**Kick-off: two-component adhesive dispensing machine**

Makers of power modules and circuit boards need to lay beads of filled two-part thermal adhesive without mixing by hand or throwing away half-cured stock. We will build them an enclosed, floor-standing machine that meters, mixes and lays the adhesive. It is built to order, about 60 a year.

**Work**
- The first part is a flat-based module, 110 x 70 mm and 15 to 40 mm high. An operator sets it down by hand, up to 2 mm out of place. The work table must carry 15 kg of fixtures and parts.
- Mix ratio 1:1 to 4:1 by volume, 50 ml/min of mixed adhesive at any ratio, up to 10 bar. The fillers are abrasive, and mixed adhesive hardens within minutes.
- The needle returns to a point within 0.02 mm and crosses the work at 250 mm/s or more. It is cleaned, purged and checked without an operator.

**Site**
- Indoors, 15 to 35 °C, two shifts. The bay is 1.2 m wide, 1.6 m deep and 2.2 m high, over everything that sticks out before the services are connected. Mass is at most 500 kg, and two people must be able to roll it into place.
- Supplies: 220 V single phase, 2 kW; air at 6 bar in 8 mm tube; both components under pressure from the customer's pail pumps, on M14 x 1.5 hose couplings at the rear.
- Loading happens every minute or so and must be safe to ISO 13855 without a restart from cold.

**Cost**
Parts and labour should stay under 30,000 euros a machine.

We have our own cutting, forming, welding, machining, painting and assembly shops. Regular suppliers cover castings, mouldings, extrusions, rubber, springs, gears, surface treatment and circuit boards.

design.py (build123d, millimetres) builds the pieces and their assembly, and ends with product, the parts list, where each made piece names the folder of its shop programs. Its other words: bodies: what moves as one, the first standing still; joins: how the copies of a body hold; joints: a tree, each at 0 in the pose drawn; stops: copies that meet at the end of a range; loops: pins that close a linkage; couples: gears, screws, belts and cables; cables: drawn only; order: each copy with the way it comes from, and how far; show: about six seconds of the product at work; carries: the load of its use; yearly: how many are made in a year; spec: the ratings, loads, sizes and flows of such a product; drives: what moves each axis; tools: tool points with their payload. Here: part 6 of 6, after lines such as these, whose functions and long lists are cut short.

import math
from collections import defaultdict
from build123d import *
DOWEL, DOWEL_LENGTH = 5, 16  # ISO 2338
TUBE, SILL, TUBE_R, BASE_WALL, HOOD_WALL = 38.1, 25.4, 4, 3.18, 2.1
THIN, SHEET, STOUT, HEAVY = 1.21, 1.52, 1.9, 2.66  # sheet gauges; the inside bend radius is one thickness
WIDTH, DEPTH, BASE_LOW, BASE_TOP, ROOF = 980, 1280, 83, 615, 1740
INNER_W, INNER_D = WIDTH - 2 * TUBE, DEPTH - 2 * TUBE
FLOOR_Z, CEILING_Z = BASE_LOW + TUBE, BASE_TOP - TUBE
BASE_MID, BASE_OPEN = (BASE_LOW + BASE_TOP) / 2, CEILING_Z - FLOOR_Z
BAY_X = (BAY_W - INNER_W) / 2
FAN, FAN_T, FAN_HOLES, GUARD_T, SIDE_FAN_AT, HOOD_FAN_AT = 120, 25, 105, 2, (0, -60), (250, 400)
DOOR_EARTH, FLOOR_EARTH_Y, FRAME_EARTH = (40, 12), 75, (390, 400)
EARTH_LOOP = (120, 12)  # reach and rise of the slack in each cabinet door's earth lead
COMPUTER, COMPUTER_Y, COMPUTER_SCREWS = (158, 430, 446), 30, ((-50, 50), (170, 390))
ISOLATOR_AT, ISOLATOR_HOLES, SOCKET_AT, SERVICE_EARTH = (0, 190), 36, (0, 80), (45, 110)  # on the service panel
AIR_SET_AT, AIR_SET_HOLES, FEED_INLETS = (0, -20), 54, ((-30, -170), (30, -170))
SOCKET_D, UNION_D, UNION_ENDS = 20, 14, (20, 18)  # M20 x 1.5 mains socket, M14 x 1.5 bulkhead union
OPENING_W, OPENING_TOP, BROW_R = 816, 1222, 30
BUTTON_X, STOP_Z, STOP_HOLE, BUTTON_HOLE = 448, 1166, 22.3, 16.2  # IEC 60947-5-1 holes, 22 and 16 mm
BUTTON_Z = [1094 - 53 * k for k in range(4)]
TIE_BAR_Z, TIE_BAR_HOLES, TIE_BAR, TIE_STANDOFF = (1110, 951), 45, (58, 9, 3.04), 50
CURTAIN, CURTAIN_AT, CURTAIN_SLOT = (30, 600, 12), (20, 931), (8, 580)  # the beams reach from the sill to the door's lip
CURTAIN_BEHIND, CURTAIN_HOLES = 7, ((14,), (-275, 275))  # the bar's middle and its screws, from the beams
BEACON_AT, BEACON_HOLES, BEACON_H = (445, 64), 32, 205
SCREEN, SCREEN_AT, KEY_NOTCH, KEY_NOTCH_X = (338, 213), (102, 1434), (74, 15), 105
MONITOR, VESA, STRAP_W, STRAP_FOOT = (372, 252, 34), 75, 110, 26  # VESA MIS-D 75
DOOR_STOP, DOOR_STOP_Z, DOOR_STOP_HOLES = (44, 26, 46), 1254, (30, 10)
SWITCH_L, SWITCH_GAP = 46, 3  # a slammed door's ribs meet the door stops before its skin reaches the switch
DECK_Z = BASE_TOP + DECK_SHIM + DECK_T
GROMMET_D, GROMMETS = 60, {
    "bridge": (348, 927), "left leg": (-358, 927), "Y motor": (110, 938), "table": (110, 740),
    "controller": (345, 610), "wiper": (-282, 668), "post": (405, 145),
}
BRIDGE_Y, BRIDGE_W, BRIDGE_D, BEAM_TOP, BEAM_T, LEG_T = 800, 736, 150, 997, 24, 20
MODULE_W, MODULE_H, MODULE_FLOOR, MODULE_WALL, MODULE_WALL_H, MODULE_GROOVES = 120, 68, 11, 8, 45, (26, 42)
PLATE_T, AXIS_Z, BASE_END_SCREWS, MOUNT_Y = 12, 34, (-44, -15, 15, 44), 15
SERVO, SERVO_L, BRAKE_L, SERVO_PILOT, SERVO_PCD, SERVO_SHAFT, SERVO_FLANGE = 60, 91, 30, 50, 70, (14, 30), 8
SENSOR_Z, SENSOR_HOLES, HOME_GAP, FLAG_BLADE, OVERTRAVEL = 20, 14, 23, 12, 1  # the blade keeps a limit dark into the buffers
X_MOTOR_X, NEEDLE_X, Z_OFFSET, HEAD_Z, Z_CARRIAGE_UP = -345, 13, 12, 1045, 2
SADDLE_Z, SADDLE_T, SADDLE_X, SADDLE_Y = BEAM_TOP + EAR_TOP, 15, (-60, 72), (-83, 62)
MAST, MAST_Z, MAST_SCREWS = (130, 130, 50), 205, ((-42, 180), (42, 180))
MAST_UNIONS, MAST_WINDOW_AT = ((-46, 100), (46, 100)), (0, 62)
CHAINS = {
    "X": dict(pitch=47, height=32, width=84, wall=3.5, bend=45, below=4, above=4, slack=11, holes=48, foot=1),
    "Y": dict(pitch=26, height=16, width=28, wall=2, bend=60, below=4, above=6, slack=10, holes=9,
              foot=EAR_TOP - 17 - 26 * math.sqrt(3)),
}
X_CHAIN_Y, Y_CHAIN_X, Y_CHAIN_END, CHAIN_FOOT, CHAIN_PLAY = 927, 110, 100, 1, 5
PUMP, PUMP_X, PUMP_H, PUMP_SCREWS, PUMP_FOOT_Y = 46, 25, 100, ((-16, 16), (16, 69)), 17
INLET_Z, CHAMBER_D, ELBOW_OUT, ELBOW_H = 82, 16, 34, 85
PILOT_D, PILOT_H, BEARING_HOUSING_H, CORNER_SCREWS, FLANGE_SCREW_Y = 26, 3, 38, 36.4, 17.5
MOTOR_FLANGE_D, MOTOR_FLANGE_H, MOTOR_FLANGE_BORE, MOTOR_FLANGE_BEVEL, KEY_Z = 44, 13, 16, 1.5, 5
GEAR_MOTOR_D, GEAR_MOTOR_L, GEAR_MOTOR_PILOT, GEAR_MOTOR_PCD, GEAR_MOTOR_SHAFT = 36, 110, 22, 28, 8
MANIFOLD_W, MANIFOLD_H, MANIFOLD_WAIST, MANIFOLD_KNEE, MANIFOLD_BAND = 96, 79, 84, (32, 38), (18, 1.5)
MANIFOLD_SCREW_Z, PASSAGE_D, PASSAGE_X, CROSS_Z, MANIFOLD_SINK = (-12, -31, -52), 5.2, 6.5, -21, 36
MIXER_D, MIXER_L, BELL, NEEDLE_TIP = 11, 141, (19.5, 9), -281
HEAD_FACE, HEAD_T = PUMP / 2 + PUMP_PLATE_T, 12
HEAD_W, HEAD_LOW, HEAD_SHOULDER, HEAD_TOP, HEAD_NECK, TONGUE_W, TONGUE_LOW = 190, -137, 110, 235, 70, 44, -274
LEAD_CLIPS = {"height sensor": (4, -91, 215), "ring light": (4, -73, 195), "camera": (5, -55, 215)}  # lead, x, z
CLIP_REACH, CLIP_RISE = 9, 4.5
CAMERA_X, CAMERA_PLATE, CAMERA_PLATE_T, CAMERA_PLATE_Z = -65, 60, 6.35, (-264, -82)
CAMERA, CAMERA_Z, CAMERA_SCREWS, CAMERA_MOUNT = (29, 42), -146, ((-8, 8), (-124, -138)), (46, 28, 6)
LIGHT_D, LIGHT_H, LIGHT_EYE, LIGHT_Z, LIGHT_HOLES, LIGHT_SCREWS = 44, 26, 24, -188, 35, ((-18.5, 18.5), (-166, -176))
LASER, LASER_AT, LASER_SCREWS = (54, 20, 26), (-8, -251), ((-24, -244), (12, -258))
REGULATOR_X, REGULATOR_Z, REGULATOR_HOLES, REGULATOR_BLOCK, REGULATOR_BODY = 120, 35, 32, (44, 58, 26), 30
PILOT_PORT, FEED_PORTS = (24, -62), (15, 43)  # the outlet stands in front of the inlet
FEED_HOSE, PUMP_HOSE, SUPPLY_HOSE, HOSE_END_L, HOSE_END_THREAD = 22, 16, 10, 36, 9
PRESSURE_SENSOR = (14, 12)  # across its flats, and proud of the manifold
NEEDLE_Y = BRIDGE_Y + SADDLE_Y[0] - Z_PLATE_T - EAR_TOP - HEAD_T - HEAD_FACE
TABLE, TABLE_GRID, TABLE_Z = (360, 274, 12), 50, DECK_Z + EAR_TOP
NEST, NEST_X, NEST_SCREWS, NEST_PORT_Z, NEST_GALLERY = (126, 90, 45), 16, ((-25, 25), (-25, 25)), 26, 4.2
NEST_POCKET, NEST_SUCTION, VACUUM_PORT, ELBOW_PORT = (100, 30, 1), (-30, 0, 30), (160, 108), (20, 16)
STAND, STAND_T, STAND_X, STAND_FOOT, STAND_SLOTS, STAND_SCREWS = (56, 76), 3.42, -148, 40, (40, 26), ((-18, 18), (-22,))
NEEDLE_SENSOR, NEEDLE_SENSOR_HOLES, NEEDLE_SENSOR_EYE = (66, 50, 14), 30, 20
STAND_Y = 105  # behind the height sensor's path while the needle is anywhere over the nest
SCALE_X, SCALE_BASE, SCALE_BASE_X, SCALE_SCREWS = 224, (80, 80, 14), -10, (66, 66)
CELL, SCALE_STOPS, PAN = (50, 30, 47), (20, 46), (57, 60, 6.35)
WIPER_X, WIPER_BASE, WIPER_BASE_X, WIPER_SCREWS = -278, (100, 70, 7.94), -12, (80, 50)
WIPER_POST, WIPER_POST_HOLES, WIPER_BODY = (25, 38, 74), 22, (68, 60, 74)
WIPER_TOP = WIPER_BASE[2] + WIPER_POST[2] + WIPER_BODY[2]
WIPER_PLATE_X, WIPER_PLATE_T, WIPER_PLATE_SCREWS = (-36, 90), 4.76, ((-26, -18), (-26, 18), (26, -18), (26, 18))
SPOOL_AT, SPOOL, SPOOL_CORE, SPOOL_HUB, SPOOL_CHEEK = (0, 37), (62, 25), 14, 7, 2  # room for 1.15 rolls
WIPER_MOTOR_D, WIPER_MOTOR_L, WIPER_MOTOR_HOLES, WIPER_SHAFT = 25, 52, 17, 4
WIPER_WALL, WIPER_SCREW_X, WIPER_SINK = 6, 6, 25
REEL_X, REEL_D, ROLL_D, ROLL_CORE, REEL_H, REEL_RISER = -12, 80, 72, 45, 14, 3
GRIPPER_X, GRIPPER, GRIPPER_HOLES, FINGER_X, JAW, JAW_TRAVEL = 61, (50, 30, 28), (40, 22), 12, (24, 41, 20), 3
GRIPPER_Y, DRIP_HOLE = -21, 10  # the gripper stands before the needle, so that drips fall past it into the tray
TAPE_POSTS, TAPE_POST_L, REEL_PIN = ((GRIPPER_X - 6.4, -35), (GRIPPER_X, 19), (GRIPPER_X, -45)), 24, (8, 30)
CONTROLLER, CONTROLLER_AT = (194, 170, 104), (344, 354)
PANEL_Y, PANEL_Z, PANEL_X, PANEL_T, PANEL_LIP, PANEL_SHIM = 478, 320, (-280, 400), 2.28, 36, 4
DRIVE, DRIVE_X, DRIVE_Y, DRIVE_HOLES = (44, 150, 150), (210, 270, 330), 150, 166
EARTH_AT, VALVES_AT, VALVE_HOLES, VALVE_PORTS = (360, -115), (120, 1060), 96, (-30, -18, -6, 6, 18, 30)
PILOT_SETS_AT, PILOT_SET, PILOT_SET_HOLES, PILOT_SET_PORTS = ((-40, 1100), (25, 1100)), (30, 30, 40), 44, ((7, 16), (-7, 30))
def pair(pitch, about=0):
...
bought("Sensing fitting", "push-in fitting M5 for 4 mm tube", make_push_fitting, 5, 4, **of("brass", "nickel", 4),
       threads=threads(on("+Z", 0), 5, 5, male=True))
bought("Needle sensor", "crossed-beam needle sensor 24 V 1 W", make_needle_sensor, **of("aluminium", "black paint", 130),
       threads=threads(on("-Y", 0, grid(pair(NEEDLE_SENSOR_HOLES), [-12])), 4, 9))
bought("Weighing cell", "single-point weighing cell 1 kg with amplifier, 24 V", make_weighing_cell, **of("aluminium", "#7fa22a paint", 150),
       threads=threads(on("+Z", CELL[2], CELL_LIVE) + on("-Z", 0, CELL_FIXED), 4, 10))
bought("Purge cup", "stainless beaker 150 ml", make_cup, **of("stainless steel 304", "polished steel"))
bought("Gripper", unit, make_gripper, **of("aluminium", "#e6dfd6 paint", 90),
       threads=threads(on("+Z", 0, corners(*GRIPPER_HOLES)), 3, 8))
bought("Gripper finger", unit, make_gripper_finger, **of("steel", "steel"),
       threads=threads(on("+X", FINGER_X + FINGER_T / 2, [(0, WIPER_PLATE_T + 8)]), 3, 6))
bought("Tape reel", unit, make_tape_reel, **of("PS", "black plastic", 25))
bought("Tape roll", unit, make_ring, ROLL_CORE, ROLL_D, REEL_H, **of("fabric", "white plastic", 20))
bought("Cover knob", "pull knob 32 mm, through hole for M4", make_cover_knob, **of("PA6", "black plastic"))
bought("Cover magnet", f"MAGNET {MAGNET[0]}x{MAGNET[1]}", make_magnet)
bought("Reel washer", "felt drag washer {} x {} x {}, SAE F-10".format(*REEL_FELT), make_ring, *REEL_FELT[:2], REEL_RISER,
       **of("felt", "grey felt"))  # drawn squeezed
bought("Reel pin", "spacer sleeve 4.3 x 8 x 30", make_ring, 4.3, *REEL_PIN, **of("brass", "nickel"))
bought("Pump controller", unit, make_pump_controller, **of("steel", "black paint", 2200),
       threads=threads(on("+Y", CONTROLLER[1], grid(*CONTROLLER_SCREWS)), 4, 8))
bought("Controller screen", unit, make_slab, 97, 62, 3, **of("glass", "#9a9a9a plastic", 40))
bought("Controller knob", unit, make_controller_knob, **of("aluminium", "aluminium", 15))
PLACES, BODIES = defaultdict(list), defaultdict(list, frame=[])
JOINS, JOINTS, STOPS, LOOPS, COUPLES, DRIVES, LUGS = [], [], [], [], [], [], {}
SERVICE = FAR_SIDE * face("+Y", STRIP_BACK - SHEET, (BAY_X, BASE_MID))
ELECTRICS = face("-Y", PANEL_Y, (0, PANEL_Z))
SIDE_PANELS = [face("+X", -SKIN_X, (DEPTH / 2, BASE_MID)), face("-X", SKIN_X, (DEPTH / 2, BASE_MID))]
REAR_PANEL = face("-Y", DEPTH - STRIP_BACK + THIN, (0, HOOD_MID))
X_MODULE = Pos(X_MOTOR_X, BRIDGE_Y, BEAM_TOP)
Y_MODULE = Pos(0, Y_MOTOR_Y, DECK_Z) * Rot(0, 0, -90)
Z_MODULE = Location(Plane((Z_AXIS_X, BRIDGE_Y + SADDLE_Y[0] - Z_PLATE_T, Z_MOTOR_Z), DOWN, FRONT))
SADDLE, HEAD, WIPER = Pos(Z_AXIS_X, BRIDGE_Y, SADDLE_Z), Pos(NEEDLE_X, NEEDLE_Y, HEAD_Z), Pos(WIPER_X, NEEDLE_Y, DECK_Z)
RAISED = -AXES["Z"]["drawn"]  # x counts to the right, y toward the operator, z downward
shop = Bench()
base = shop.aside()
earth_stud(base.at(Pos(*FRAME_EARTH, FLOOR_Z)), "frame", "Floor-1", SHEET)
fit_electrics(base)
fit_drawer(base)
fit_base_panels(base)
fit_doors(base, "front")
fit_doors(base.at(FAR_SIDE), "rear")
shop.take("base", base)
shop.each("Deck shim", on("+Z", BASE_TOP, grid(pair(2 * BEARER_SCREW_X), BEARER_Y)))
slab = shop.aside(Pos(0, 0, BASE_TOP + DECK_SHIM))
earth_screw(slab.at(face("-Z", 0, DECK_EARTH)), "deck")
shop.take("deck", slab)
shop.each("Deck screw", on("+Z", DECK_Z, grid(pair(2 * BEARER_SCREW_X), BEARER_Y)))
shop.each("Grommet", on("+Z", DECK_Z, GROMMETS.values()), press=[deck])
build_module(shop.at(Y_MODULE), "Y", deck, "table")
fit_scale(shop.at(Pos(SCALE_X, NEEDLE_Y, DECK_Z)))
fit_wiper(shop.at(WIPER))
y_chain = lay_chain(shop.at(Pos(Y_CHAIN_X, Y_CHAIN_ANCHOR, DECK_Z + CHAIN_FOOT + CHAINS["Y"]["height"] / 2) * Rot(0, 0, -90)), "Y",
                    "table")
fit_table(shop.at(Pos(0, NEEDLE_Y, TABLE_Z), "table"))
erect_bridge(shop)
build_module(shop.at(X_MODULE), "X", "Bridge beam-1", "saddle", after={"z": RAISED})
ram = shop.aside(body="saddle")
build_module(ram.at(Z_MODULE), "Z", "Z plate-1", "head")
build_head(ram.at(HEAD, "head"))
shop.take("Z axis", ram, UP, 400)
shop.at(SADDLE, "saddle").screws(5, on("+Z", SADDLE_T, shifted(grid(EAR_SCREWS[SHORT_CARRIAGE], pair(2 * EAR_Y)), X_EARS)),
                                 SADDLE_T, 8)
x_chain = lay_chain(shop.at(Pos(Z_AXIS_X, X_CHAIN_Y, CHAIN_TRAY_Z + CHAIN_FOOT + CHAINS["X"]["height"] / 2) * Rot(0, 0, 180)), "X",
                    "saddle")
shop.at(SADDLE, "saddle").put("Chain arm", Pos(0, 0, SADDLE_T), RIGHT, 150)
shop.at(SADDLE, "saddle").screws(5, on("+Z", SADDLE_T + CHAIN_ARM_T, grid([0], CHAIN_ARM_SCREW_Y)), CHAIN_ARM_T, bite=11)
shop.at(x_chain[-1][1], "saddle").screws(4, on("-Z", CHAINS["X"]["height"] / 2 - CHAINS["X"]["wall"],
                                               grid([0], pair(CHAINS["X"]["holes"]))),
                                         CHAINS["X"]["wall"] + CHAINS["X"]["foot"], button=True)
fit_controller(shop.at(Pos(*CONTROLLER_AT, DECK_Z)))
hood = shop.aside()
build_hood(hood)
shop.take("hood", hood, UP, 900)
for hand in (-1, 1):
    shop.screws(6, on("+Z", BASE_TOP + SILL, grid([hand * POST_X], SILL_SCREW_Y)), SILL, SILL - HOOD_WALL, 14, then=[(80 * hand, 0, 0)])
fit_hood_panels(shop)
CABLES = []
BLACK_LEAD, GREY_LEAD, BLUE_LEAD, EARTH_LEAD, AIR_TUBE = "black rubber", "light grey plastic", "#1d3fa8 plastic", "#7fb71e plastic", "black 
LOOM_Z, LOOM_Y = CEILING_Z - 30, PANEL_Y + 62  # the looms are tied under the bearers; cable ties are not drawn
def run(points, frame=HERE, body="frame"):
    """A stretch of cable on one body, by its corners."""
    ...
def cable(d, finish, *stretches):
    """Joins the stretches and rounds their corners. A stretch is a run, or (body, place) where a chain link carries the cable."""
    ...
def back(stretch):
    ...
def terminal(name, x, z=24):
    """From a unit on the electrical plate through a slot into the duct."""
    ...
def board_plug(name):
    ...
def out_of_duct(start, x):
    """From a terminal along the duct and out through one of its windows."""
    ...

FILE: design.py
def to_deck(start, x, grommet, du=0, dv=0):
    """From a terminal to the place under one of the deck's grommets."""
    return *out_of_duct(start, x), run([(x, LOOM_Y, LOOM_Z), at_grommet(grommet, LOOM_Z, du, dv)])


def at_grommet(name, z, du=0, dv=0):
    return GROMMETS[name][0] + du, GROMMETS[name][1] + dv, z


def to_post(start, du, y):
    """From a terminal out of the duct's end, through the deck and into the foot of the right post."""
    (x, depth, _), level = at_grommet("post", 0, du), start[1][-1].Y
    return start, run([(x, level, PANEL_Z), (x, level, LOOM_Z), (x, depth, LOOM_Z), (x, depth, DECK_Z + 30),
                       (POST_LOOM_X, y, DECK_Z + 100)])


def in_chain(chain, across, up=0):
    return [(body, place * Pos(0, across, up)) for body, place in chain]


def over_bridge(across, up=0):
    """From under the deck up behind the right leg, along the tray, through the X chain and round to the saddle."""
    y, tray, out = X_CHAIN_Y - across, x_chain[0][1].position.Z + up, x_chain[-1][1].position.Z - up
    x, riser, _ = at_grommet("bridge", 0, *bridge_lane(across, up))
    return (run([(x, riser, 830), (x + 46, y, 930), (x + 30, y, tray), (Z_AXIS_X + 50, y, tray)]), *in_chain(x_chain, across, up),
            run([(Z_AXIS_X + 35, y, out), (Z_AXIS_X + 100 + up, y, out)], body="saddle"))


def bridge_lane(across, up=0):
    return 2 * up, -0.6 * across


def to_head(across, up, x, y):
    """Over the bridge, up through the hose bracket, and in an arch down to the head."""
    gx, gy, top = Z_AXIS_X - across, BRIDGE_Y + SADDLE_Y[0] + MAST_WINDOW_AT[1] + 2 * up, SADDLE_Z + MAST_Z
    middle = (gx + NEEDLE_X + x) / 2
    return (*over_bridge(across, up), run([(gx, gy, top - 60), (gx, gy, top + 60)], body="saddle"),
            ("saddle", Location((middle, (gy + NEEDLE_Y + y) / 2, ARCH_Z), (0, 0, -90))), run([(x, y, 300)], HEAD, "head"))


def from_lug(name, reach=36):
    return run([(0, 17, 2.8), (0, reach, 2.8)], LUGS[name].frame, LUGS[name].body)


def into_loop(name):
    """From a lug up off the sheet, clear of the door's edge, to the bight of a door's earth lead."""
    (reach, rise), lug = EARTH_LOOP, LUGS[name]
    body, start = from_lug(name)
    return body, start + run([(0, reach - 3 * rise, rise), (0, reach, rise)], lug.frame)[1]


def wire_earths():
    """Frame, service panel, deck and hood each have a lead from the terminal row, and each door a slack one across its hinge."""
    x, z = FRAME_EARTH[0], 17
    cable(4, EARTH_LEAD, terminal("Terminal row", 80, z), run([(x, 0, z)], ELECTRICS),
          back(from_lug("frame", PANEL_Y - z - FRAME_EARTH[1])))
    cable(4, EARTH_LEAD, *out_of_duct(terminal("Terminal row", 120, 27), 260), run([(260, LOOM_Y, LOOM_Z)]),
          run([(SERVICE_EARTH[0], SERVICE_EARTH[1] + 36, 150)], SERVICE), back(from_lug("service panel")))
    cable(4, EARTH_LEAD, *out_of_duct(terminal("Terminal row", 120, 18), 235), run([(235, LOOM_Y, LOOM_Z)]),
          back(from_lug("deck", 60)))
    cable(4, EARTH_LEAD, *to_post(terminal("Terminal row", 20, 28), -16, 134), back(from_lug("hood", 60)))
    for name in [name for name in LUGS if f"floor at {name}" in LUGS]:
        cable(4, EARTH_LEAD, into_loop(f"floor at {name}"), back(into_loop(name)))
    start = from_lug("hood at lift door", 70)
    cable(4, EARTH_LEAD, start, run([start[1][-1] + (0, 70)]), back(from_lug("lift door", 110)))


def wire_cabinet():
    """Mains, the 24 V rail and the data lines."""
    socket, isolator, case_back = Vector(*SOCKET_AT, 10), Vector(*ISOLATOR_AT, SHEET + 40), COMPUTER_Y + COMPUTER[1] - 6
    cable(7, BLACK_LEAD, run([socket + (0, 4), socket + (0, 4, 70), isolator + (0, -12, 38.5), isolator + (0, -12)], SERVICE))
    cable(7, BLACK_LEAD, *out_of_duct(terminal("Breaker", 160, 44), 240), run([(240, LOOM_Y, LOOM_Z)]),
          run([isolator + (0, 12, 120), isolator + (0, 12)], SERVICE))
    cable(4, EARTH_LEAD, *out_of_duct(terminal("Terminal row", 100, 26), 255), run([(255, LOOM_Y, LOOM_Z)]),
          run([socket + (0, -4, 150), socket + (0, -4)], SERVICE))
    for d, finish, a, b in (
        (4, EARTH_LEAD, ("Terminal row", 100, 18), ("Earth", EARTH_AT[0], 18)),
        (7, BLACK_LEAD, ("Breaker", 160, 30), ("Filter", 240, 30)), (7, BLACK_LEAD, ("Filter", 300, 28), ("Terminal row", 80, 26)),
        (6, BLACK_LEAD, ("Terminal row", 40, 18), ("Power supply", -140,
                                                   18)), (6, BLACK_LEAD, ("Terminal row", 40, 27), ("Contactor", 0, 27)),
        (6, BLACK_LEAD, ("Contactor", -20, 27), ("Contactor", -60, 27)),
        *[(6, BLACK_LEAD, ("Contactor", -80, z), ("Drive", x, z)) for x, z in zip(DRIVE_X, (27, 34, 41))],
        (4, BLUE_LEAD, ("Power supply", -160, 30), ("Safety relay", -220,
                                                    30)), (4, BLUE_LEAD, ("Power supply", -160, 38), ("PLC", -220, 38)),
        (4, BLUE_LEAD, ("Safety relay", -240, 50), ("PLC", -200, 50)),
        *[(4, BLUE_LEAD, ("Safety relay", -220, z), ("Contactor", x, z)) for x, z in ((-60, 52), (-20, 58))],
        *[(4, BLUE_LEAD, ("Power supply", -160, z), ("Drive", x, 48)) for x, z in zip(DRIVE_X, (62, 54, 46))],
        *[(5, BLUE_LEAD, ("Safety relay", -240, z), ("Drive", x, 55)) for x, z in zip(DRIVE_X, (18, 26, 34))],
        (4, GREY_LEAD, ("PLC", -120, 20), ("Drive", DRIVE_X[0], 16)),
        *[(4, GREY_LEAD, ("Drive", a, 21), ("Drive", b, 16)) for a, b in zip(DRIVE_X, DRIVE_X[1:])],
    ):
        cable(d, finish, terminal(*a), back(terminal(*b)))
    cable(4, BLUE_LEAD, terminal("Power supply", -140, 36), back(board_plug("supply")))
    cable(7, GREY_LEAD, terminal("PLC", -100, 50), back(board_plug("PLC")))
    for d, finish, start, x, z in ((7, BLACK_LEAD, terminal("Terminal row", 60, 26), -60, 60),
                                   (5, GREY_LEAD, terminal("PLC", -180), -130, 300)):
        cable(d, finish, *out_of_duct(start, x), run([(BAY_X, LOOM_Y, FLOOR_Z + z), (BAY_X, case_back, FLOOR_Z + z)]))
    for name, x, panel in (("left fan", -110, SIDE_PANELS[0]), ("right fan", 264, SIDE_PANELS[1])):
        cable(4, BLACK_LEAD, *out_of_duct(board_plug(name), x), run([(0, 60, 14), (0, SIDE_FAN_AT[1] + FAN / 2 - 0.5, 14)], panel))
    cable(5, GREY_LEAD, *out_of_duct(board_plug("valves"), 140), run([(140, LOOM_Y, FLOOR_Z + 90)]),
          run([(10, 0, 90), (10, 0, 54)], VALVES))
    cable(4, GREY_LEAD, *out_of_duct(terminal("PLC", -160, 30), -20), run([(-20, LOOM_Y, FLOOR_Z + 90)]),
          run([(-30, 0, 90), (-30, 0, 54)], VALVES))
    cable(4, BLUE_LEAD, *out_of_duct(terminal("Safety relay", -200, 54), -30), run([(-30, LOOM_Y, FLOOR_Z + 100)]),
          run([(-10, 0, 100), (-10, 0, 54)], VALVES))
    cable(8, AIR_TUBE, run([(*AIR_SET_AT, 6), (*AIR_SET_AT, 70)], SERVICE), run([(0, 120, 16), (0, 22, 16)], VALVES))


def from_valve(port, grommet, du, dv):
    x, y, z = xyz(VALVES * Pos(VALVE_PORTS[port], -22, 16))
    return run([(x, y, z), (x, y - 50, z), (x, y - 50, LOOM_Z), at_grommet(grommet, LOOM_Z, du, dv)])


def from_pilot_regulator(k, du, dv):
    """Lays the tube from the valve island to a pilot regulator; returns the one that leaves it for the bridge."""
    (x, y), (inlet, outlet) = PILOT_SETS_AT[k], PILOT_SET_PORTS
    (port, start, level), mouth, turn = xyz(VALVES * Pos(VALVE_PORTS[4 + k], -22, 16)), y - PILOT_SET[1] / 2, VALVES_AT[1] - 90 - 8 * k
    cable(4, AIR_TUBE, run([(port, start, level), (port, turn, level), (x + inlet[0], turn, level + 6 * k),
                            (x + inlet[0], mouth - 40, FLOOR_Z + inlet[1]), (x + inlet[0], mouth, FLOOR_Z + inlet[1])]))
    x, z = x + outlet[0], FLOOR_Z + outlet[1]
    return run([(x, mouth, z), (x, mouth - 40, z), (x, mouth - 40, LOOM_Z), at_grommet("bridge", LOOM_Z, du, dv)])


def coil(x, y, size):
    """One turn of spare lead, tied against a module's wall."""
    return [(x, y, 2), (x, y + 1, 2 + size), (x - size, y + 3, 2 + size), (x - size, y + 4, 2)]


def wire_sensors(axis, frame, body):
    """Links the three sensors of a module; returns the lead of the first."""
    y, foot = -MODULE_W / 2 - 10, SENSOR_Z - 5
    first, *others = sensor_places(axis)
    for a, b, lane in zip((first, others[0]), others, (y + 4, y + 7.5)):
        spare = coil(b - 20, lane - 4, 23) if b - a > HOME_GAP else []
        cable(3, BLACK_LEAD, run([(a, lane, foot), (a, lane, 2), *spare, (b, lane, 2), (b, lane, foot)], frame, body))
    return run([*coil(first - 10, y - 2, 26), (first, y, 2), (first, y, foot)], frame, body)


def wire_axes():
    plug, side = SERVO / 2 + 10, MODULE_W / 2 + 18
    for k, (d, z) in enumerate(((7, 62), (6, 72))):  # power, encoder
        u, brake_u, y = servo_plugs(SERVO_L)[k], servo_plugs(SERVO_L + BRAKE_L)[k], BRIDGE_Y + MODULE_W / 2 + 10
        lane, level = (8 * k - 4, -23), BEAM_TOP + 5 + 8 * k
        x, riser, _ = at_grommet("bridge", 0, *lane)
        cable(d, BLACK_LEAD, *to_deck(terminal("Drive", DRIVE_X[0], z), 146 + 8 * k, "bridge", *lane),
              run([(x, riser, 830), (x + 46, riser, 930), (x + 42, y, level), (X_MOTOR_X + 110, y, level)]),
              run([(40, side, AXIS_Z + 8 * k), (u, side, AXIS_Z), (u, plug, AXIS_Z)], X_MODULE))
        cable(d, BLACK_LEAD, *to_deck(terminal("Drive", DRIVE_X[1], z), 170 + 8 * k, "Y motor", 0, 40 * k - 20),
              run([at_grommet("Y motor", DECK_Z + AXIS_Z, 0, 40 * k - 20)]), run([(u, side, AXIS_Z), (u, plug, AXIS_Z)], Y_MODULE))
        lane = (-15, 9 * k - 4.5)
        mast = Vector(Z_AXIS_X + 17, BRIDGE_Y + SADDLE_Y[0] + MAST_WINDOW_AT[1] + 2 * lane[1], SADDLE_Z + MAST_Z - 60)
        cable(d, BLACK_LEAD, *to_deck(terminal("Drive", DRIVE_X[2], z), 194 + 8 * k, "bridge", *bridge_lane(*lane)),
              *over_bridge(*lane),
              run([mast, (mast.X, mast.Y, Z_MOTOR_Z - brake_u)], body="saddle"),
              run([(brake_u, side, -30), (brake_u, side, AXIS_Z), (brake_u, plug, AXIS_Z)], Z_MODULE, "saddle"))
    end, front = -BRIDGE_W / 2 - 20, BRIDGE_Y - MODULE_W / 2 - 10
    cable(4, BLACK_LEAD, *to_deck(board_plug("X sensors"), -95, "left leg"),
          run([at_grommet("left leg", BEAM_TOP - 28), (end, BRIDGE_Y + 85, BEAM_TOP - 12), (end - 6, front, BEAM_TOP - 3),
               (end + 20, front, BEAM_TOP + 3)]), wire_sensors("X", X_MODULE, "frame"))
    lead = wire_sensors("Y", Y_MODULE, "frame")
    cable(4, BLACK_LEAD, *to_deck(board_plug("Y sensors"), -85, "wiper", 8, 12),
          run([at_grommet("wiper", DECK_Z + 12, 8, 12), (-180, lead[1][0].Y, DECK_Z + 2)]), lead)
    foot = wire_sensors("Z", Z_MODULE, "saddle")[1][-1]
    cable(4, BLACK_LEAD, *to_deck(board_plug("Z sensors"), 212, "bridge", *bridge_lane(16, -4)), *over_bridge(16, -4),
          run([foot + (0, 130), foot], body="saddle"))


def to_clip(name, *lane):
    """Over the bridge and down through the clip that relieves the lead's plug."""
    (_, x, z), y = LEAD_CLIPS[name], HEAD_FACE - CLIP_RISE
    return *to_head(*lane, x, y), run([(x, y, z - 50)], HEAD, "head")


def wire_head():
    rear = Pos(CONTROLLER_AT[0], CONTROLLER_AT[1] + CONTROLLER[1], DECK_Z)
    motor_top, port_y = PUMP_H + BEARING_HOUSING_H + MOTOR_FLANGE_H + GEAR_MOTOR_L + 4, HEAD_FACE + HEAD_T - FEED_PORTS[0]
    for k, (side, name) in enumerate(((-1, "Left"), (1, "Right"))):
        lane, du = (-7 * side, -4.5), 8 * side
        cable(5, BLACK_LEAD, run([(du, 0, 70)], rear),
              run([at_grommet("controller", z, du, 12) for z in (DECK_Z + 70,
                                                                 LOOM_Z)] + [at_grommet("bridge", LOOM_Z, *bridge_lane(*lane))]),
              *to_head(*lane, side * PUMP_X, 0), run([(side * PUMP_X, 0, motor_top)], HEAD, "head"))
        lane, du, x = (-4 * side, 0), 15 * side, side * (MANIFOLD_W + PRESSURE_SENSOR[1]) / 2
        cable(3, BLACK_LEAD, run([(du, 0, 62)], rear),
              run([*[at_grommet("controller", z, du, 14) for z in (DECK_Z + 62, LOOM_Z)], at_grommet("bridge", LOOM_Z, *bridge_lane(*lane))]),
              *to_head(*lane, x, PUMP / 2), run([(x, PUMP / 2, CROSS_Z), (x, PRESSURE_SENSOR[0] / 2, CROSS_Z)], HEAD, "head"))
        lane, (_, clip_z) = (-8 if k else 16, 4.5), hanger_clip_at(name)
        inner, outer, port_z, clip_y = side * (HEAD_W / 2 + 2), side * (REGULATOR_X + PILOT_PORT[0] + 14), REGULATOR_Z + PILOT_PORT[1], HEAD_FACE + HEAD_T - CLIP_RISE
        cable(4, AIR_TUBE, from_pilot_regulator(k, *bridge_lane(*lane)), *to_head(*lane, inner, 18),
              run([(inner, 18, clip_z + CLIP_REACH), (inner, clip_y, clip_z + CLIP_REACH), (outer, clip_y, clip_z + CLIP_REACH),
                   (outer, port_y, port_z),
                   (outer - 14 * side, port_y, port_z)], HEAD, "head"))

        lane, union = (-27 * side,), (SADDLE * Pos(0, SADDLE_Y[0], MAST_Z) * Pos(*MAST_UNIONS[k])).position
        x, y, _ = at_grommet("bridge", 0, *bridge_lane(*lane))
        below, above = (end + HOSE_END_L - HOSE_END_THREAD for end in UNION_ENDS)
        cable(SUPPLY_HOSE, BLACK_LEAD, run([(*FEED_INLETS[k], below), (*FEED_INLETS[k], 120)], SERVICE),
              run([(x, y, BASE_MID + FEED_INLETS[k][1])]), *over_bridge(*lane),
              run([(Z_AXIS_X + 95, union.Y + 45, union.Z - 105), union - (0, 0, 90), union - (0, 0, below)], body="saddle"))
        x, front = side * REGULATOR_X, HEAD_FACE + HEAD_T - FEED_PORTS[1]
        top, elbow = REGULATOR_Z + REGULATOR_BLOCK[2] / 2 + HOSE_END_L, side * (PUMP_X + PUMP / 2 + ELBOW_OUT)
        crown = Location((Z_AXIS_X + 92 * side, (union.Y + NEEDLE_Y + port_y) / 2, ARCH_Z - 90), (0, 0, 22 * side - 90))
        drop = (x + 10, port_y + 10)
        cable(FEED_HOSE, BLACK_LEAD, run([union + (0, 0, above), union + (0, 0, above + 5)], body="saddle"), ("saddle", crown),
              run([(*drop, 200), (*drop, top + 70), (x, port_y, top + 16), (x, port_y, top)], HEAD, "head"))
        cable(PUMP_HOSE, BLACK_LEAD, run([(x, front, top), (x, front, 190), (x, front - 90, 385), (elbow, 66, 385), (elbow, 0, 205),
                                          (elbow, 0, INLET_Z + ELBOW_H)], HEAD, "head"))
    x, y, z = at_grommet("bridge", LOOM_Z, *bridge_lane(0, -4.5))
    cable(5, BLACK_LEAD, run([(BAY_X, COMPUTER_Y + COMPUTER[1] - 6, FLOOR_Z + 390), (BAY_X, LOOM_Y + 40, FLOOR_Z + 390),
                              (x, y, z)]),
          *to_clip("camera", 0, -4.5), run([(CAMERA_X, 33, -20), (CAMERA_X, 0, -65), (CAMERA_X, 0, CAMERA_Z + CAMERA[1] + 12)],
                                           HEAD, "head"))
    x = CAMERA_X - CAMERA_PLATE / 2 + 2
    cable(4, BLACK_LEAD, *to_deck(board_plug("height sensor"), 218, "bridge", *bridge_lane(8, 4.5)),
          *to_clip("height sensor", 8, 4.5),
          run([(x, 26, -40), (x, 26, LASER_AT[1] + LASER[2] / 2)], HEAD, "head"))
    cable(4, BLACK_LEAD, *to_deck(board_plug("ring light"), 224, "bridge", *bridge_lane(0, 4.5)), *to_clip("ring light", 0, 4.5),
          run([(x + 2, 21, -110), (x - 7, 0, LIGHT_Z + 15), (x - 7, 0, LIGHT_Z - 8), (CAMERA_X - LIGHT_D / 2, 0, LIGHT_Z - 8)],
              HEAD, "head"))
    for d, start, x, du in ((7, terminal("Contactor", -80, 18), 162, 10), (5, terminal("PLC", -140, 44), 186, -4),
                            (4, terminal("Safety relay", -200, 46), 190, -12)):
        cable(d, BLACK_LEAD, *to_deck(start, x, "controller", du, -10), run([at_grommet("controller", DECK_Z + 35, du, -10)]),
              run([(du, 0, 35)], rear))


def wire_stations():
    table, top = Pos(0, NEEDLE_Y, TABLE_Z), TABLE[2]
    low, high = y_chain[0][1].position.Z, y_chain[-1][1].position.Z - TABLE_Z
    edge, port_z, (vx, vy), (reach, rise) = TABLE[1] / 2 + 16, top + NEST_PORT_Z, VACUUM_PORT, ELBOW_PORT

    def to_table(across):
        x = Y_CHAIN_X + across
        return (run([at_grommet("table", low, across), (x, Y_CHAIN_ANCHOR + 30, low)]), *in_chain(y_chain, across),
                run([(x, Y_CHAIN_END + 24, high), (x, edge, high)], table, "table"))

    cable(6, AIR_TUBE, from_valve(3, "table", 6, 0), *to_table(6),
          run([(vx, edge, -rise), (vx, vy + reach, -rise)], table, "table"))
    cable(10, AIR_TUBE, run([(vx, vy - reach, top + rise), (vx, vy - 50, top + rise), (vx, 0, port_z),
                             (NEST_X + NEST[0] / 2 + 15, 0, port_z)], table, "table"))
    left = NEST_X - NEST[0] / 2 - 15
    cable(4, BLUE_LEAD, from_valve(2, "table", 0, 0), *to_table(0),
          run([(Y_CHAIN_X, edge, top + 4), (Y_CHAIN_X, 110, top + 3), (left - 45, 90, top + 3), (left - 45, 0, top + 5),
               (left - 15, 0, port_z), (left, 0, port_z)], table, "table"))
    x, z = STAND_X + NEEDLE_SENSOR[0] / 2 - 3, top + STAND[1] - 12
    cable(4, BLACK_LEAD, *to_deck(board_plug("needle sensor"), 135, "table", -6), *to_table(-6),
          run([(Y_CHAIN_X - 6, edge, top + 4), (Y_CHAIN_X - 6, 120, top + 3), (x + 14, STAND_Y + 5, top + 3),
               (x + 14, STAND_Y + 5, z), (x, STAND_Y + 5, z)], table, "table"))
    x, y, z = SCALE_X + 20, NEEDLE_Y + CELL[1] / 2, DECK_Z + SCALE_BASE[2] + 9
    cable(4, BLACK_LEAD, *to_deck(board_plug("scale"), 230, "controller", -16, 4),
          run([at_grommet("controller", z, -16, 4), (x, y + 36, z), (x, y, z)]))
    x, z = SPOOL_AT[0], WIPER_TOP - WIPER_BODY[2] + SPOOL_AT[1]
    rear, plug = GROMMETS["wiper"][1] - NEEDLE_Y, WIPER_WALL - WIPER_BODY[1] / 2 + WIPER_MOTOR_L + 4
    front, side = -WIPER_POST[1] / 2 - 5, WIPER_BODY[0] / 2 + 6
    spare = [(0, front, 50), (0, front, 76), (-33, front, 76), (-33, front - 6, 44), (8, front - 6, 44)]  # one turn, tied to the post
    cable(5, BLACK_LEAD, *to_deck(board_plug("wiper"), -72, "wiper", -10), run([at_grommet("wiper", DECK_Z + 16, -10)]),
          run([(-36, 40, 16), (-36, front, 14), *spare, (side, front - 6, 78), (side, 10, z), (side, rear - 18, z), (x, rear - 18, z),
               (x, plug, z)], WIPER))
    z = WIPER_TOP - GRIPPER[2] + 8
    for port, x in enumerate(pair(36, GRIPPER_X)):
        cable(4, AIR_TUBE, from_valve(port, "wiper", 4 + 5 * port, -10), run([at_grommet("wiper", DECK_Z + 10, 4 + 5 * port, -10)]),
              run([(5 * port - 25, rear - 10, 55), (20, 50 + 5 * port, z), (x, 50 + 5 * port, z),
                   (x, GRIPPER_Y + GRIPPER[1] / 2, z)], WIPER))


def thread_tape():
    """From the reel back along one jaw, forward along the other and down to the spool."""
    z, r = WIPER_TOP + WIPER_PLATE_T + REEL_RISER + 2 + REEL_H / 2, DOWEL / 2 + 0.7
    (_, first), (_, rear), (_, front) = TAPE_POSTS
    reel = Vector(REEL_X, 0, z) + Vector(ROLL_D / 2 + 0.3, 0).rotate(Axis.Z, -90)
    hairpin = [(GRIPPER_X - r, first - r), (GRIPPER_X - r, rear + r), (GRIPPER_X + r, rear + r), (GRIPPER_X + r, front - r)]
    spool = Vector(SPOOL_AT[0], front - r, WIPER_TOP - WIPER_BODY[2] + SPOOL_AT[1]) + Vector(0, 0, SPOOL_CORE / 2 + 0.5).rotate(Axis.Y, -35)
    cable(1, "white plastic", run([reel, *[(x, y, z) for x, y in hairpin], spool], WIPER))
    start, *_, end = CABLES[-1]["through"]
    start[0], end[0] = "tape reel", "tape spool"


def up_the_post(start, du, x, d, top):
    """Along the backs of the two tie bars."""
    y = SHEET + TIE_STANDOFF + TIE_BAR[2] + d / 2
    return *to_post(start, du, 100 - 2 * du), run([(x, y, TIE_BAR_Z[1] - 60), (x, y, top)])

def wire_hood():
    x = POST_LOOM_X
    cable(5, GREY_LEAD, *up_the_post(terminal("Safety relay", -240, 66), 8, BUTTON_X - 8, 5, TIE_BAR_Z[0] + 12),
          run([(BUTTON_X - 8, 76, STOP_Z), (BUTTON_X - 8, SHEET + 45, STOP_Z)]))
    z, switch = DOOR_STOP_Z + DOOR_STOP_HOLES[1], OPENING_W / 2 - DOOR_STOP_HOLES[0]
    cable(4, GREY_LEAD, *to_post(terminal("Safety relay", -240, 74), 2, 118),
          run([(x, 118, z), (switch, 118, z), (switch, SHEET + SWITCH_GAP + SWITCH_L, z)]))
    bar, y, z = OPENING_W / 2 + STOUT + CURTAIN[2] / 2, CURTAIN_AT[0] + CURTAIN_BEHIND + CURTAIN[0] / 2, DECK_Z + 140
    cable(4, GREY_LEAD, *to_post(terminal("Safety relay", -200, 70), -21, 142), run([(bar, 142, z), (bar, y, z)]))
    cable(4, GREY_LEAD, *to_deck(terminal("Safety relay", -200, 62), -102, "left leg", -10),
          run([at_grommet("left leg", DECK_Z + 14, -10), (-x, GROMMETS["left leg"][1], DECK_Z + 2), (-x, 200, DECK_Z + 2),
               (-bar, 142, z), (-bar, y, z)]))
    cable(4, GREY_LEAD, *up_the_post(board_plug("buttons"), 20, BUTTON_X, 4, BUTTON_Z[0] + 3),
          run([(BUTTON_X, 28, BUTTON_Z[0] + 3)]))
    for high, low in zip(BUTTON_Z, BUTTON_Z[1:]):
        cable(4, GREY_LEAD, run([(BUTTON_X, 28, low + 3), (BUTTON_X, 44, low + 3), (BUTTON_X, 44, high - 3),
                                 (BUTTON_X, 28, high - 3)]))
    cable(3, GREY_LEAD, *up_the_post(terminal("Safety relay", -240, 42), 24, BUTTON_X - 4, 3, BUTTON_Z[2]),
          run([(BUTTON_X - 4, 28, BUTTON_Z[2])]))  # the reset button's second contact
    cable(5, GREY_LEAD, *up_the_post(board_plug("beacon"), 14, BUTTON_X + 8, 5, ROOF - 140),
          run([(*BEACON_AT, ROOF - 60), (*BEACON_AT, ROOF)]))
    video = run([(BAY_X, COMPUTER_Y + COMPUTER[1] - 6, FLOOR_Z + 360), (BAY_X, LOOM_Y + 20, FLOOR_Z + 360),
                 (x, LOOM_Y + 20, LOOM_Z), (x, PANEL_Y - 80, LOOM_Z),
                 at_grommet("post", LOOM_Z, -10), at_grommet("post", DECK_Z + 30, -10), (x, 126, DECK_Z + 100)])
    for d, start, y, z, drop in ((6, [video], 126, ROOF - 72, 65),
                                 (4, to_post(board_plug("monitor"), -4, 110), 110, ROOF - 80, 80)):
        cable(d, BLACK_LEAD, *start, run([(x, y, z), (x - 50, y, z), (x - 90, 50, z), (x - 135, 50, z - 45),
                                          (x - 160, 50, z - 45)]),
              run([(SCREEN_AT[0] + 105, 50, z), (SCREEN_AT[0] + drop, 50, z), (SCREEN_AT[0] + drop, 14, z - 70),
                   (SCREEN_AT[0] + drop, 14, SCREEN_AT[1] + MONITOR[1] / 2)], body="lift door"))
    fan, corner = xyz(REAR_PANEL * Pos(HOOD_FAN_AT[0] + FAN / 2 - 0.5, HOOD_FAN_AT[1], 14)), INNER_W / 2 - 10
    cable(4, GREY_LEAD, *to_deck(board_plug("hood fan"), 248, "bridge", 14, 18),
          run([at_grommet("bridge", DECK_Z + 12, 14, 18), (corner, DEPTH - 2 * TUBE, DECK_Z + 14), (corner, fan[1], DECK_Z + 34),
               (corner, *fan[1:]), fan]))


VALVES, POST_LOOM_X, ARCH_Z = Pos(*VALVES_AT, FLOOR_Z), 432, 1540
wire_cabinet()
wire_earths()
wire_axes()
wire_head()
wire_stations()
thread_tape()
wire_hood()


# ==== The work cycle ================================================================================================
def chain_pose(axis, travel):
    """The links roll with the carriage; the first pin and one near the end take up what is left."""
    bends = enumerate(zip(chain_bends(axis, travel), chain_bends(axis)), 1)
    return {f"{axis.lower()} chain {k}": round(now - drawn, 3) for k, (now, drawn) in bends if k not in (1, CHAINS[axis]["slack"])}


def work_cycle(moves):
    """Splits each move wherever a link of a chain leaves the straight run."""
    pose, show = defaultdict(float), []
    for seconds, goal in moves:
        start, cuts = {joint: pose[joint] for joint in goal}, {1}
        for axis in CHAINS:
            joint, step = axis.lower(), 2 * CHAINS[axis]["pitch"]
            if joint in goal:
                cuts |= {t for k in range(-6, 7) if 0 < (t := (k * step - start[joint]) / (goal[joint] - start[joint])) < 1}
        for before, t in zip([0, *sorted(cuts)], sorted(cuts)):
            move = {joint: round(start[joint] + t * (goal[joint] - start[joint]), 3) for joint in goal}
            pose.update(move)
            for axis, sense in (("X", 1), ("Y", -1)):
                if axis.lower() in goal:
                    move.update(chain_pose(axis, sense * pose[axis.lower()]))
            show.append({"move": move, "seconds": round(seconds * (t - before), 3), "steady": True})
    return show


def dose(turns):
    return {"pump A": 360 * turns, "pump B": 360 * turns}


SHOW = work_cycle([
    (0.4, {"z": RAISED}),
    (0.75, {"x": SCALE_X - NEEDLE_X}),  # over the purge cup
    (0.6, {"y": 150, **dose(1)}),  # purge while the table goes out to be loaded
    (0.5, {"x": 237, "y": 30}),
    (0.65, {"x": 58}),
    (0.4, {"z": 0}),
    (0.8, {"x": -52, **dose(2.2)}),  # a bead round the workpiece
    (0.4, {"y": -30, **dose(2.8)}),
    (0.8, {"x": 58, **dose(4)}),
    (0.4, {"y": 30, **dose(4.6)}),
    (0.4, {"z": RAISED, **dose(4.4)}),  # suck back and lift
    (1.1, {"x": -263, "y": -150}),  # past the home sensors
    (0.95, {"x": WIPER_X + GRIPPER_X - NEEDLE_X, "y": STAND_Y + NEEDLE_SENSOR_EYE}),
    (0.25, {"z": -39}),
    (0.1, {"left jaw": 2.27, "right jaw": 2.27}),  # the jaws stop on tape and needle, which is drawn out clean
    (0.25, {"z": RAISED}),
    (0.4, {"x": STAND_X - NEEDLE_X, "left jaw": 0, "right jaw": 0, "tape spool": 70}),
    (0.3, {"z": -33}),  # the tip breaks the needle sensor's beams
    (0.3, {"z": RAISED}),
    (0.55, {"x": 0, "y": 0}),
    (0.4, {"z": 0}),
])


def copies(name):
    maker, *sizes = MAKERS[name]
    piece = maker(*sizes)
    return [place * piece for place in PLACES[name]]


if __name__ == "__main__":
    assembly = Compound(children=[
        *copies("Base post"),  # Base post
        *copies("Door rail"),  # Door rail
        *copies("Cross rail"),  # Cross rail
        *copies("Side rail"),  # Side rail
        *copies("Floor bearer"),  # Floor bearer
        *copies("Flush rivet nut"),  # Flush rivet nut
        *copies("Floor"),  # Floor
        *copies("Bay post"),  # Bay post
        *copies("Drawer rail"),  # Drawer rail
        *copies("Vent strip"),  # Vent strip
        *copies("Drawer filler"),  # Drawer filler
        *copies("Slide carrier"),  # Slide carrier
        *copies("Foot plate"),  # Foot plate
        *copies("Base strip"),  # Base strip
        *copies("Clinch nut M5"),  # Clinch nut M5
        *copies("Earth stud"),  # Earth stud
        *copies("Earth lug"),  # Earth lug
        *copies("Stiff nut M5"),  # Stiff nut M5
        *copies("Foot stud"),  # Foot stud
        *copies("Foot pad"),  # Foot pad
        *copies("Nut M16"),  # Nut M16
        *copies("Castor fork"),  # Castor fork
        *copies("Castor wheel"),  # Castor wheel
        *copies("Button screw M6x12"),  # Button screw M6x12
        *copies("Electrical plate"),  # Electrical plate
        *copies("Clinch nut M4"),  # Clinch nut M4
        *copies("Board standoff"),  # Board standoff
        *copies("Long DIN rail"),  # Long DIN rail
        *copies("Button screw M4x6"),  # Button screw M4x6
        *copies("Safety relay"),  # Safety relay
        *copies("Power supply"),  # Power supply
        *copies("Contactor"),  # Contactor
        *copies("Terminal row"),  # Terminal row
        *copies("Breaker"),  # Breaker
        *copies("Short DIN rail"),  # Short DIN rail
        *copies("PLC"),  # PLC
        *copies("Duct"),  # Duct
        *copies("Button screw M4x8"),  # Button screw M4x8
        *copies("Line filter"),  # Line filter
        *copies("Interface board"),  # Interface board
        *copies("Button screw M3x6"),  # Button screw M3x6
        *copies("Servo drive"),  # Servo drive
        *copies("Cap screw M4x10"),  # Cap screw M4x10
        *copies("Plate shim"),  # Plate shim
        *copies("Button screw M6x25"),  # Button screw M6x25
        *copies("Mains guard"),  # Mains guard
        *copies("Valve island"),  # Valve island
        *copies("Cap screw M5x10"),  # Cap screw M5x10
        *copies("Pilot regulator"),  # Pilot regulator
        *copies("Drawer front"),  # Drawer front
        *copies("Drawer tray"),  # Drawer tray
        *copies("Clinch nut M3"),  # Clinch nut M3
        *copies("Pull"),  # Pull
        *copies("Pull cup"),  # Pull cup
        *copies("Slide rail"),  # Slide rail
        *copies("Slide runner"),  # Slide runner
        *copies("Keyboard"),  # Keyboard
        *copies("Side panel"),  # Side panel
        *copies("Fan"),  # Fan
        *copies("Fan guard"),  # Fan guard
        *copies("Button screw M4x35"),  # Button screw M4x35
        *copies("Stiff nut M4"),  # Stiff nut M4
        *copies("Button screw M5x8"),  # Button screw M5x8
        *copies("Service panel"),  # Service panel
        *copies("Isolator"),  # Isolator
        *copies("Isolator knob"),  # Isolator knob
        *copies("Button screw M4x12"),  # Button screw M4x12
        *copies("Mains socket"),  # Mains socket
        *copies("Socket nut"),  # Socket nut
        *copies("Air set"),  # Air set
        *copies("Nut M4"),  # Nut M4
        *copies("Union"),  # Union
        *copies("Union nut"),  # Union nut
        *copies("Swivel hose end 10"),  # Swivel hose end 10
        *copies("Union cap"),  # Union cap
        *copies("Computer"),  # Computer
        *copies("Computer panel"),  # Computer panel
        *copies("Computer trim"),  # Computer trim
        *copies("Computer key trim"),  # Computer key trim
        *copies("Base rivet nut"),  # Base rivet nut
        *copies("Magnetic catch"),  # Magnetic catch
        *copies("Cabinet door"),  # Cabinet door
        *copies("Door washer"),  # Door washer
        *copies("Door pivot"),  # Door pivot
        *copies("Button screw M5x20"),  # Button screw M5x20
        *copies("Deck shim"),  # Deck shim
        *copies("Deck"),  # Deck
        *copies("Button screw M5x12"),  # Button screw M5x12
        *copies("Deck screw"),  # Deck screw
        *copies("Grommet"),  # Grommet
        *copies("Dowel"),  # Dowel
        *copies("Y module base"),  # Y module base
        *copies("Cap screw M5x16"),  # Cap screw M5x16
        *copies("Y rail"),  # Y rail
        *copies("Cap screw M3x12"),  # Cap screw M3x12
        *copies("Guide block"),  # Guide block
        *copies("Long carriage"),  # Long carriage
        *copies("Angled grease nipple"),  # Angled grease nipple
        *copies("Y ball screw"),  # Y ball screw
        *copies("Y ball nut"),  # Y ball nut
        *copies("Straight grease nipple"),  # Straight grease nipple
        *copies("Thrust block"),  # Thrust block
        *copies("Thrust bearing outer ring"),  # Thrust bearing outer ring
        *copies("Thrust bearing inner ring"),  # Thrust bearing inner ring
        *copies("Bearing cap"),  # Bearing cap
        *copies("Short buffer"),  # Short buffer
        *copies("Lock nut"),  # Lock nut
        *copies("Cap screw M6x50"),  # Cap screw M6x50
        *copies("Cap screw M3x16"),  # Cap screw M3x16
        *copies("Tail bearing outer ring"),  # Tail bearing outer ring
        *copies("Tail bearing inner ring"),  # Tail bearing inner ring
        *copies("Tail circlip"),  # Tail circlip
        *copies("End plate"),  # End plate
        *copies("Long buffer"),  # Long buffer
        *copies("Cap screw M4x16"),  # Cap screw M4x16
        *copies("Motor plate"),  # Motor plate
        *copies("Coupling"),  # Coupling
        *copies("Servo"),  # Servo
        *copies("Servo shaft"),  # Servo shaft
        *copies("Cap screw M3x10"),  # Cap screw M3x10
        *copies("Motor cover"),  # Motor cover
        *copies("Lead grommet"),  # Lead grommet
        *copies("Button screw M3x8"),  # Button screw M3x8
        *copies("Photo sensor"),  # Photo sensor
        *copies("Cap screw M3x8"),  # Cap screw M3x8
        *copies("Sensor flag"),  # Sensor flag
        *copies("Y module cover"),  # Y module cover
        *copies("End cap"),  # End cap
        *copies("Button screw M4x25"),  # Button screw M4x25
        *copies("Scale base"),  # Scale base
        *copies("Scale stop"),  # Scale stop
        *copies("Set screw M4x12"),  # Set screw M4x12
        *copies("Weighing cell"),  # Weighing cell
        *copies("Cap screw M5x25"),  # Cap screw M5x25
        *copies("Scale pan"),  # Scale pan
        *copies("Cap screw M4x12"),  # Cap screw M4x12
        *copies("Cup holder"),  # Cup holder
        *copies("Purge cup"),  # Purge cup
        *copies("Wiper post"),  # Wiper post
        *copies("Wiper body"),  # Wiper body
        *copies("Cap screw M4x60"),  # Cap screw M4x60
        *copies("Wiper base"),  # Wiper base
        *copies("Drip tray"),  # Drip tray
        *copies("Cap screw M4x25"),  # Cap screw M4x25
        *copies("Wiper motor"),  # Wiper motor
        *copies("Wiper motor shaft"),  # Wiper motor shaft
        *copies("Take up spool"),  # Take up spool
        *copies("Set screw M3x5"),  # Set screw M3x5
        *copies("Cover magnet"),  # Cover magnet
        *copies("Spool cover"),  # Spool cover
        *copies("Cover knob"),  # Cover knob
        *copies("Button screw M4x20"),  # Button screw M4x20
        *copies("Wiper plate"),  # Wiper plate
        *copies("Tape post"),  # Tape post
        *copies("Button screw M4x16"),  # Button screw M4x16
        *copies("Gripper"),  # Gripper
        *copies("Gripper finger"),  # Gripper finger
        *copies("Button screw M3x10"),  # Button screw M3x10
        *copies("Wiper jaw"),  # Wiper jaw
        *copies("Reel washer"),  # Reel washer
        *copies("Reel pin"),  # Reel pin
        *copies("Tape reel"),  # Tape reel
        *copies("Tape roll"),  # Tape roll
        *copies("Washer M4"),  # Washer M4
        *copies("Cap screw M4x35"),  # Cap screw M4x35
        *copies("Y chain anchor"),  # Y chain anchor
        *copies("Button screw M4x10"),  # Button screw M4x10
        *copies("Y chain link"),  # Y chain link
        *copies("Y chain end"),  # Y chain end
        *copies("Table"),  # Table
        *copies("Vacuum elbow 10"),  # Vacuum elbow 10
        *copies("Vacuum elbow 6"),  # Vacuum elbow 6
        *copies("Nest"),  # Nest
        *copies("Cap screw M6x35"),  # Cap screw M6x35
        *copies("Vacuum fitting"),  # Vacuum fitting
        *copies("Sensing fitting"),  # Sensing fitting
        *copies("Sensor stand"),  # Sensor stand
        *copies("Needle sensor"),  # Needle sensor
        *copies("Bridge beam"),  # Bridge beam
        *copies("Bridge leg"),  # Bridge leg
        *copies("Bridge shoe"),  # Bridge shoe
        *copies("Cap screw M8x25"),  # Cap screw M8x25
        *copies("Gusset"),  # Gusset
        *copies("Cap screw M6x25"),  # Cap screw M6x25
        *copies("Cap screw M8x30"),  # Cap screw M8x30
        *copies("Cap screw M6x30"),  # Cap screw M6x30
        *copies("Chain tray"),  # Chain tray
        *copies("X module base"),  # X module base
        *copies("X rail"),  # X rail
        *copies("Short carriage"),  # Short carriage
        *copies("X ball screw"),  # X ball screw
        *copies("X ball nut"),  # X ball nut
        *copies("X module cover"),  # X module cover
        *copies("Saddle"),  # Saddle
        *copies("Cap screw M6x20"),  # Cap screw M6x20
        *copies("Z plate"),  # Z plate
        *copies("Cap screw M6x16"),  # Cap screw M6x16
        *copies("Hose bracket"),  # Hose bracket
        *copies("Swivel hose end 22"),  # Swivel hose end 22
        *copies("Z module base"),  # Z module base
        *copies("Z rail"),  # Z rail
        *copies("Z ball screw"),  # Z ball screw
        *copies("Z ball nut"),  # Z ball nut
        *copies("Brake servo"),  # Brake servo
        *copies("Brake servo shaft"),  # Brake servo shaft
        *copies("Brake motor cover"),  # Brake motor cover
        *copies("Z module cover"),  # Z module cover
        *copies("Head plate"),  # Head plate
        *copies("Left hanger"),  # Left hanger
        *copies("Right hanger"),  # Right hanger
        *copies("Pump plate"),  # Pump plate
        *copies("Cap screw M5x20"),  # Cap screw M5x20
        *copies("Manifold"),  # Manifold
        *copies("Pressure sensor"),  # Pressure sensor
        *copies("O-ring 12"),  # O-ring 12
        *copies("Pump spindle"),  # Pump spindle
        *copies("Pump bearing inner ring"),  # Pump bearing inner ring
        *copies("Pump bearing outer ring"),  # Pump bearing outer ring
        *copies("Spindle circlip"),  # Spindle circlip
        *copies("Motor flange"),  # Motor flange
        *copies("Pump motor"),  # Pump motor
        *copies("Pump motor shaft"),  # Pump motor shaft
        *copies("Set screw M4x4"),  # Set screw M4x4
        *copies("Bearing housing"),  # Bearing housing
        *copies("Cap screw M4x40"),  # Cap screw M4x40
        *copies("Shaft seal"),  # Shaft seal
        *copies("Pump housing"),  # Pump housing
        *copies("O-ring 23"),  # O-ring 23
        *copies("Cap screw M3x40"),  # Cap screw M3x40
        *copies("Pump stator"),  # Pump stator
        *copies("Pump rotor"),  # Pump rotor
        *copies("Pump hub"),  # Pump hub
        *copies("Coupling rod"),  # Coupling rod
        *copies("Joint pin"),  # Joint pin
        *copies("Joint sleeve"),  # Joint sleeve
        *copies("Set screw M3x3"),  # Set screw M3x3
        *copies("Inlet elbow"),  # Inlet elbow
        *copies("Cap screw M4x50"),  # Cap screw M4x50
        *copies("O-ring 8"),  # O-ring 8
        *copies("Outlet"),  # Outlet
        *copies("Mixer"),  # Mixer
        *copies("Mixer nut"),  # Mixer nut
        *copies("Needle"),  # Needle
        *copies("Mixer guide"),  # Mixer guide
        *copies("Ball plunger"),  # Ball plunger
        *copies("Camera plate"),  # Camera plate
        *copies("Tie mount"),  # Tie mount
        *copies("Camera"),  # Camera
        *copies("Lens"),  # Lens
        *copies("Camera mount"),  # Camera mount
        *copies("Cap screw M3x20"),  # Cap screw M3x20
        *copies("Ring light"),  # Ring light
        *copies("Light bracket"),  # Light bracket
        *copies("Height sensor"),  # Height sensor
        *copies("Cap screw M3x25"),  # Cap screw M3x25
        *copies("Regulator"),  # Regulator
        *copies("Regulator gauge"),  # Regulator gauge
        *copies("Stud hose end 22"),  # Stud hose end 22
        *copies("Stud hose end 16"),  # Stud hose end 16
        *copies("P clip 4"),  # P clip 4
        *copies("P clip 5"),  # P clip 5
        *copies("X chain anchor"),  # X chain anchor
        *copies("X chain link"),  # X chain link
        *copies("X chain end"),  # X chain end
        *copies("Chain arm"),  # Chain arm
        *copies("Pump controller"),  # Pump controller
        *copies("Controller screen"),  # Controller screen
        *copies("Controller knob"),  # Controller knob
        *copies("Controller bracket"),  # Controller bracket
        *copies("Hood cross rail"),  # Hood cross rail
        *copies("Hood post"),  # Hood post
        *copies("Hood side rail"),  # Hood side rail
        *copies("Side sill"),  # Side sill
        *copies("Outer cheek"),  # Outer cheek
        *copies("Left fascia"),  # Left fascia
        *copies("Inner cheek"),  # Inner cheek
        *copies("Door stop"),  # Door stop
        *copies("Pin pad"),  # Pin pad
        *copies("Hatch cheek"),  # Hatch cheek
        *copies("Right fascia"),  # Right fascia
        *copies("Rear sill"),  # Rear sill
        *copies("Front sill"),  # Front sill
        *copies("Roof"),  # Roof
        *copies("Hood strip"),  # Hood strip
        *copies("Hood rivet nut"),  # Hood rivet nut
        *copies("Curtain sender"),  # Curtain sender
        *copies("Curtain receiver"),  # Curtain receiver
        *copies("Tie bar"),  # Tie bar
        *copies("Tie standoff"),  # Tie standoff
        *copies("Stop disc"),  # Stop disc
        *copies("Stop button"),  # Stop button
        *copies("Stop contacts"),  # Stop contacts

        *copies("Push button"),  # Push button
        *copies("Button nut"),  # Button nut
        *copies("Hatch cover"),  # Hatch cover
        *copies("Beacon base"),  # Beacon base
        *copies("Beacon lens"),  # Beacon lens
        *copies("Beacon cap"),  # Beacon cap
        *copies("Lift door"),  # Lift door
        *copies("Door rib"),  # Door rib
        *copies("Monitor strap"),  # Monitor strap
        *copies("Pivot bush"),  # Pivot bush
        *copies("Monitor"),  # Monitor
        *copies("Monitor screen"),  # Monitor screen
        *copies("Monitor keys"),  # Monitor keys
        *copies("Handle bar"),  # Handle bar
        *copies("Handle end"),  # Handle end
        *copies("Cap screw M6x60"),  # Cap screw M6x60
        *copies("Stiff nut M6"),  # Stiff nut M6
        *copies("Door buffer"),  # Door buffer
        *copies("Door switch"),  # Door switch
        *copies("Short door pin"),  # Short door pin
        *copies("Short strut spacer"),  # Short strut spacer
        *copies("Long strut spacer"),  # Long strut spacer
        *copies("Gas spring tube"),  # Gas spring tube
        *copies("Gas spring rod"),  # Gas spring rod
        *copies("Long door pin"),  # Long door pin
        *copies("Hood side panel"),  # Hood side panel
        *copies("Side window"),  # Side window
        *copies("Flange nut M4"),  # Flange nut M4
        *copies("Hood rear panel"),  # Hood rear panel
    ])

product = {
    "name": "Two-component adhesive dispensing machine",
    "yearly": 60,
    "pieces": PIECES,
    "bodies": dict(BODIES),
    "joins": JOINS,
    "joints": JOINTS,
    "stops": STOPS,
    "loops": LOOPS,
    "couples": COUPLES,
    "drives": DRIVES,
    "tools": [
        {"on": "Needle-1", "at": [NEEDLE_X, NEEDLE_Y, HEAD_Z + NEEDLE_TIP], "payload_kg": 1},  # adhesive and hoses
        {"on": "Table-1", "at": [0, NEEDLE_Y, TABLE_Z + TABLE[2]], "payload_kg": 15},
    ],
    "carries": [{"on": ["Table-1"], "newtons": 150}],
    # Rails
    #   220 V 16 A   inlet -> isolator -> C16 breaker -> filter -> terminal row; 2.5 mm2.
    #                The row feeds the computer (1.4 A) and the 24 V supply (1.3 A). The mains guard covers these terminals;
    #                the drives have finger-safe plugs.
    #   PE           inlet -> row -> electrical plate, frame, service panel, deck and hood; frame -> four doors; hood -> lift door.
    #   220 V motion row -> two contactors in series (18 A) -> three servo drives (400 W each) and the pump controller (0.7 A); 1.5 mm2.
    #   24 V 10 A    DIN supply -> safety relay, PLC with its outputs, the logic of each drive and the interface board (3 A fuse).
    #                No stop cuts it, so positions, bus and beacon stay alive.
    #   24 V 2 x 3 A pump controller -> pump motors.
    # Safety: stop button, door switch and light curtain have a two-channel input of the relay each (5 and 4 mm leads)
    #   any of the three       safe stop 1 of each drive (a 5 mm lead each: it brakes at 1 g, then torque off) and the pump
    #                          controller's two-channel enable (4 mm lead). Mains and vacuum stay on while a part is loaded.
    #   stop button or door    also both contactors (mirror contacts read back in the coil leads) and the dump valve (4 mm lead)
    #   reset                  by hand only: the third push button, on a 3 mm lead of its own to the relay
    #   distance (ISO 13855)   curtain 15 + relay 20 + drive 14 + braking 31 = 80 ms asks for 160 mm; the table keeps 273 from the beams
    # Loads and inputs
    #   X, Y, Z servo (2.8 A, 8.4 A peak)   drive 1, 2, 3 (10 A peak); 7 mm lead of 0.75 mm2, 6 mm encoder lead; Z through the X chain
    #   Z brake (0.3 A)                     safety relay -> brake output of drive 3 -> two cores of the Z power lead
    #   pump motors A, B with encoders      pump controller, 5 mm leads through the X chain; started by the PLC over a 5 mm lead
    #   pressure sensors A, B               pump controller, 3 mm leads through the X chain; it slows at 8 bar and stops at 10
    #   limit and home sensors (3 x 3)      board plugs "X, Y, Z sensors", 4 mm leads -> PLC inputs over the 34-way lead
    #   needle sensor, scale, height sensor board plugs of these names, 4 mm leads (Y chain, deck, X chain) -> PLC inputs
    #   vacuum switch                       PLC input, 4 mm lead
    #   four push buttons                   board plug "buttons", 4 mm lead -> PLC inputs
    #   wiper motor, ring light, three valves, beacon   PLC outputs -> the board's eight low-side drivers (0.5 A), 4 and 5 mm leads;
    #                                       the dump valve has its 24 V from the safety relay
    #   three fans (0.17 A), monitor        board plugs of these names, 4 mm leads
    # camera, PLC        computer: Ethernet through the X chain, a 6 mm video lead, Ethernet; PLC -> drives by EtherCAT
    "cables": CABLES,
    "order": shop.steps,
    "show": SHOW,
    "spec": {
        "grams": 420000,
        "size": [None, None, ROOF + BEACON_H],
        "volts": 220,
        "watts": 2000,
        "flows": [  # from each pump's outlet through the manifold and the mixer to the needle
            {"of": "adhesive", "bar": 10, "in": xyz(HEAD * Pos(x, 0, -8)), "out": xyz(HEAD * Pos(0, 0, NEEDLE_TIP + 1)),
             "bore": 1.6}
            for x in pair(2 * PUMP_X)
        ],
    },
}
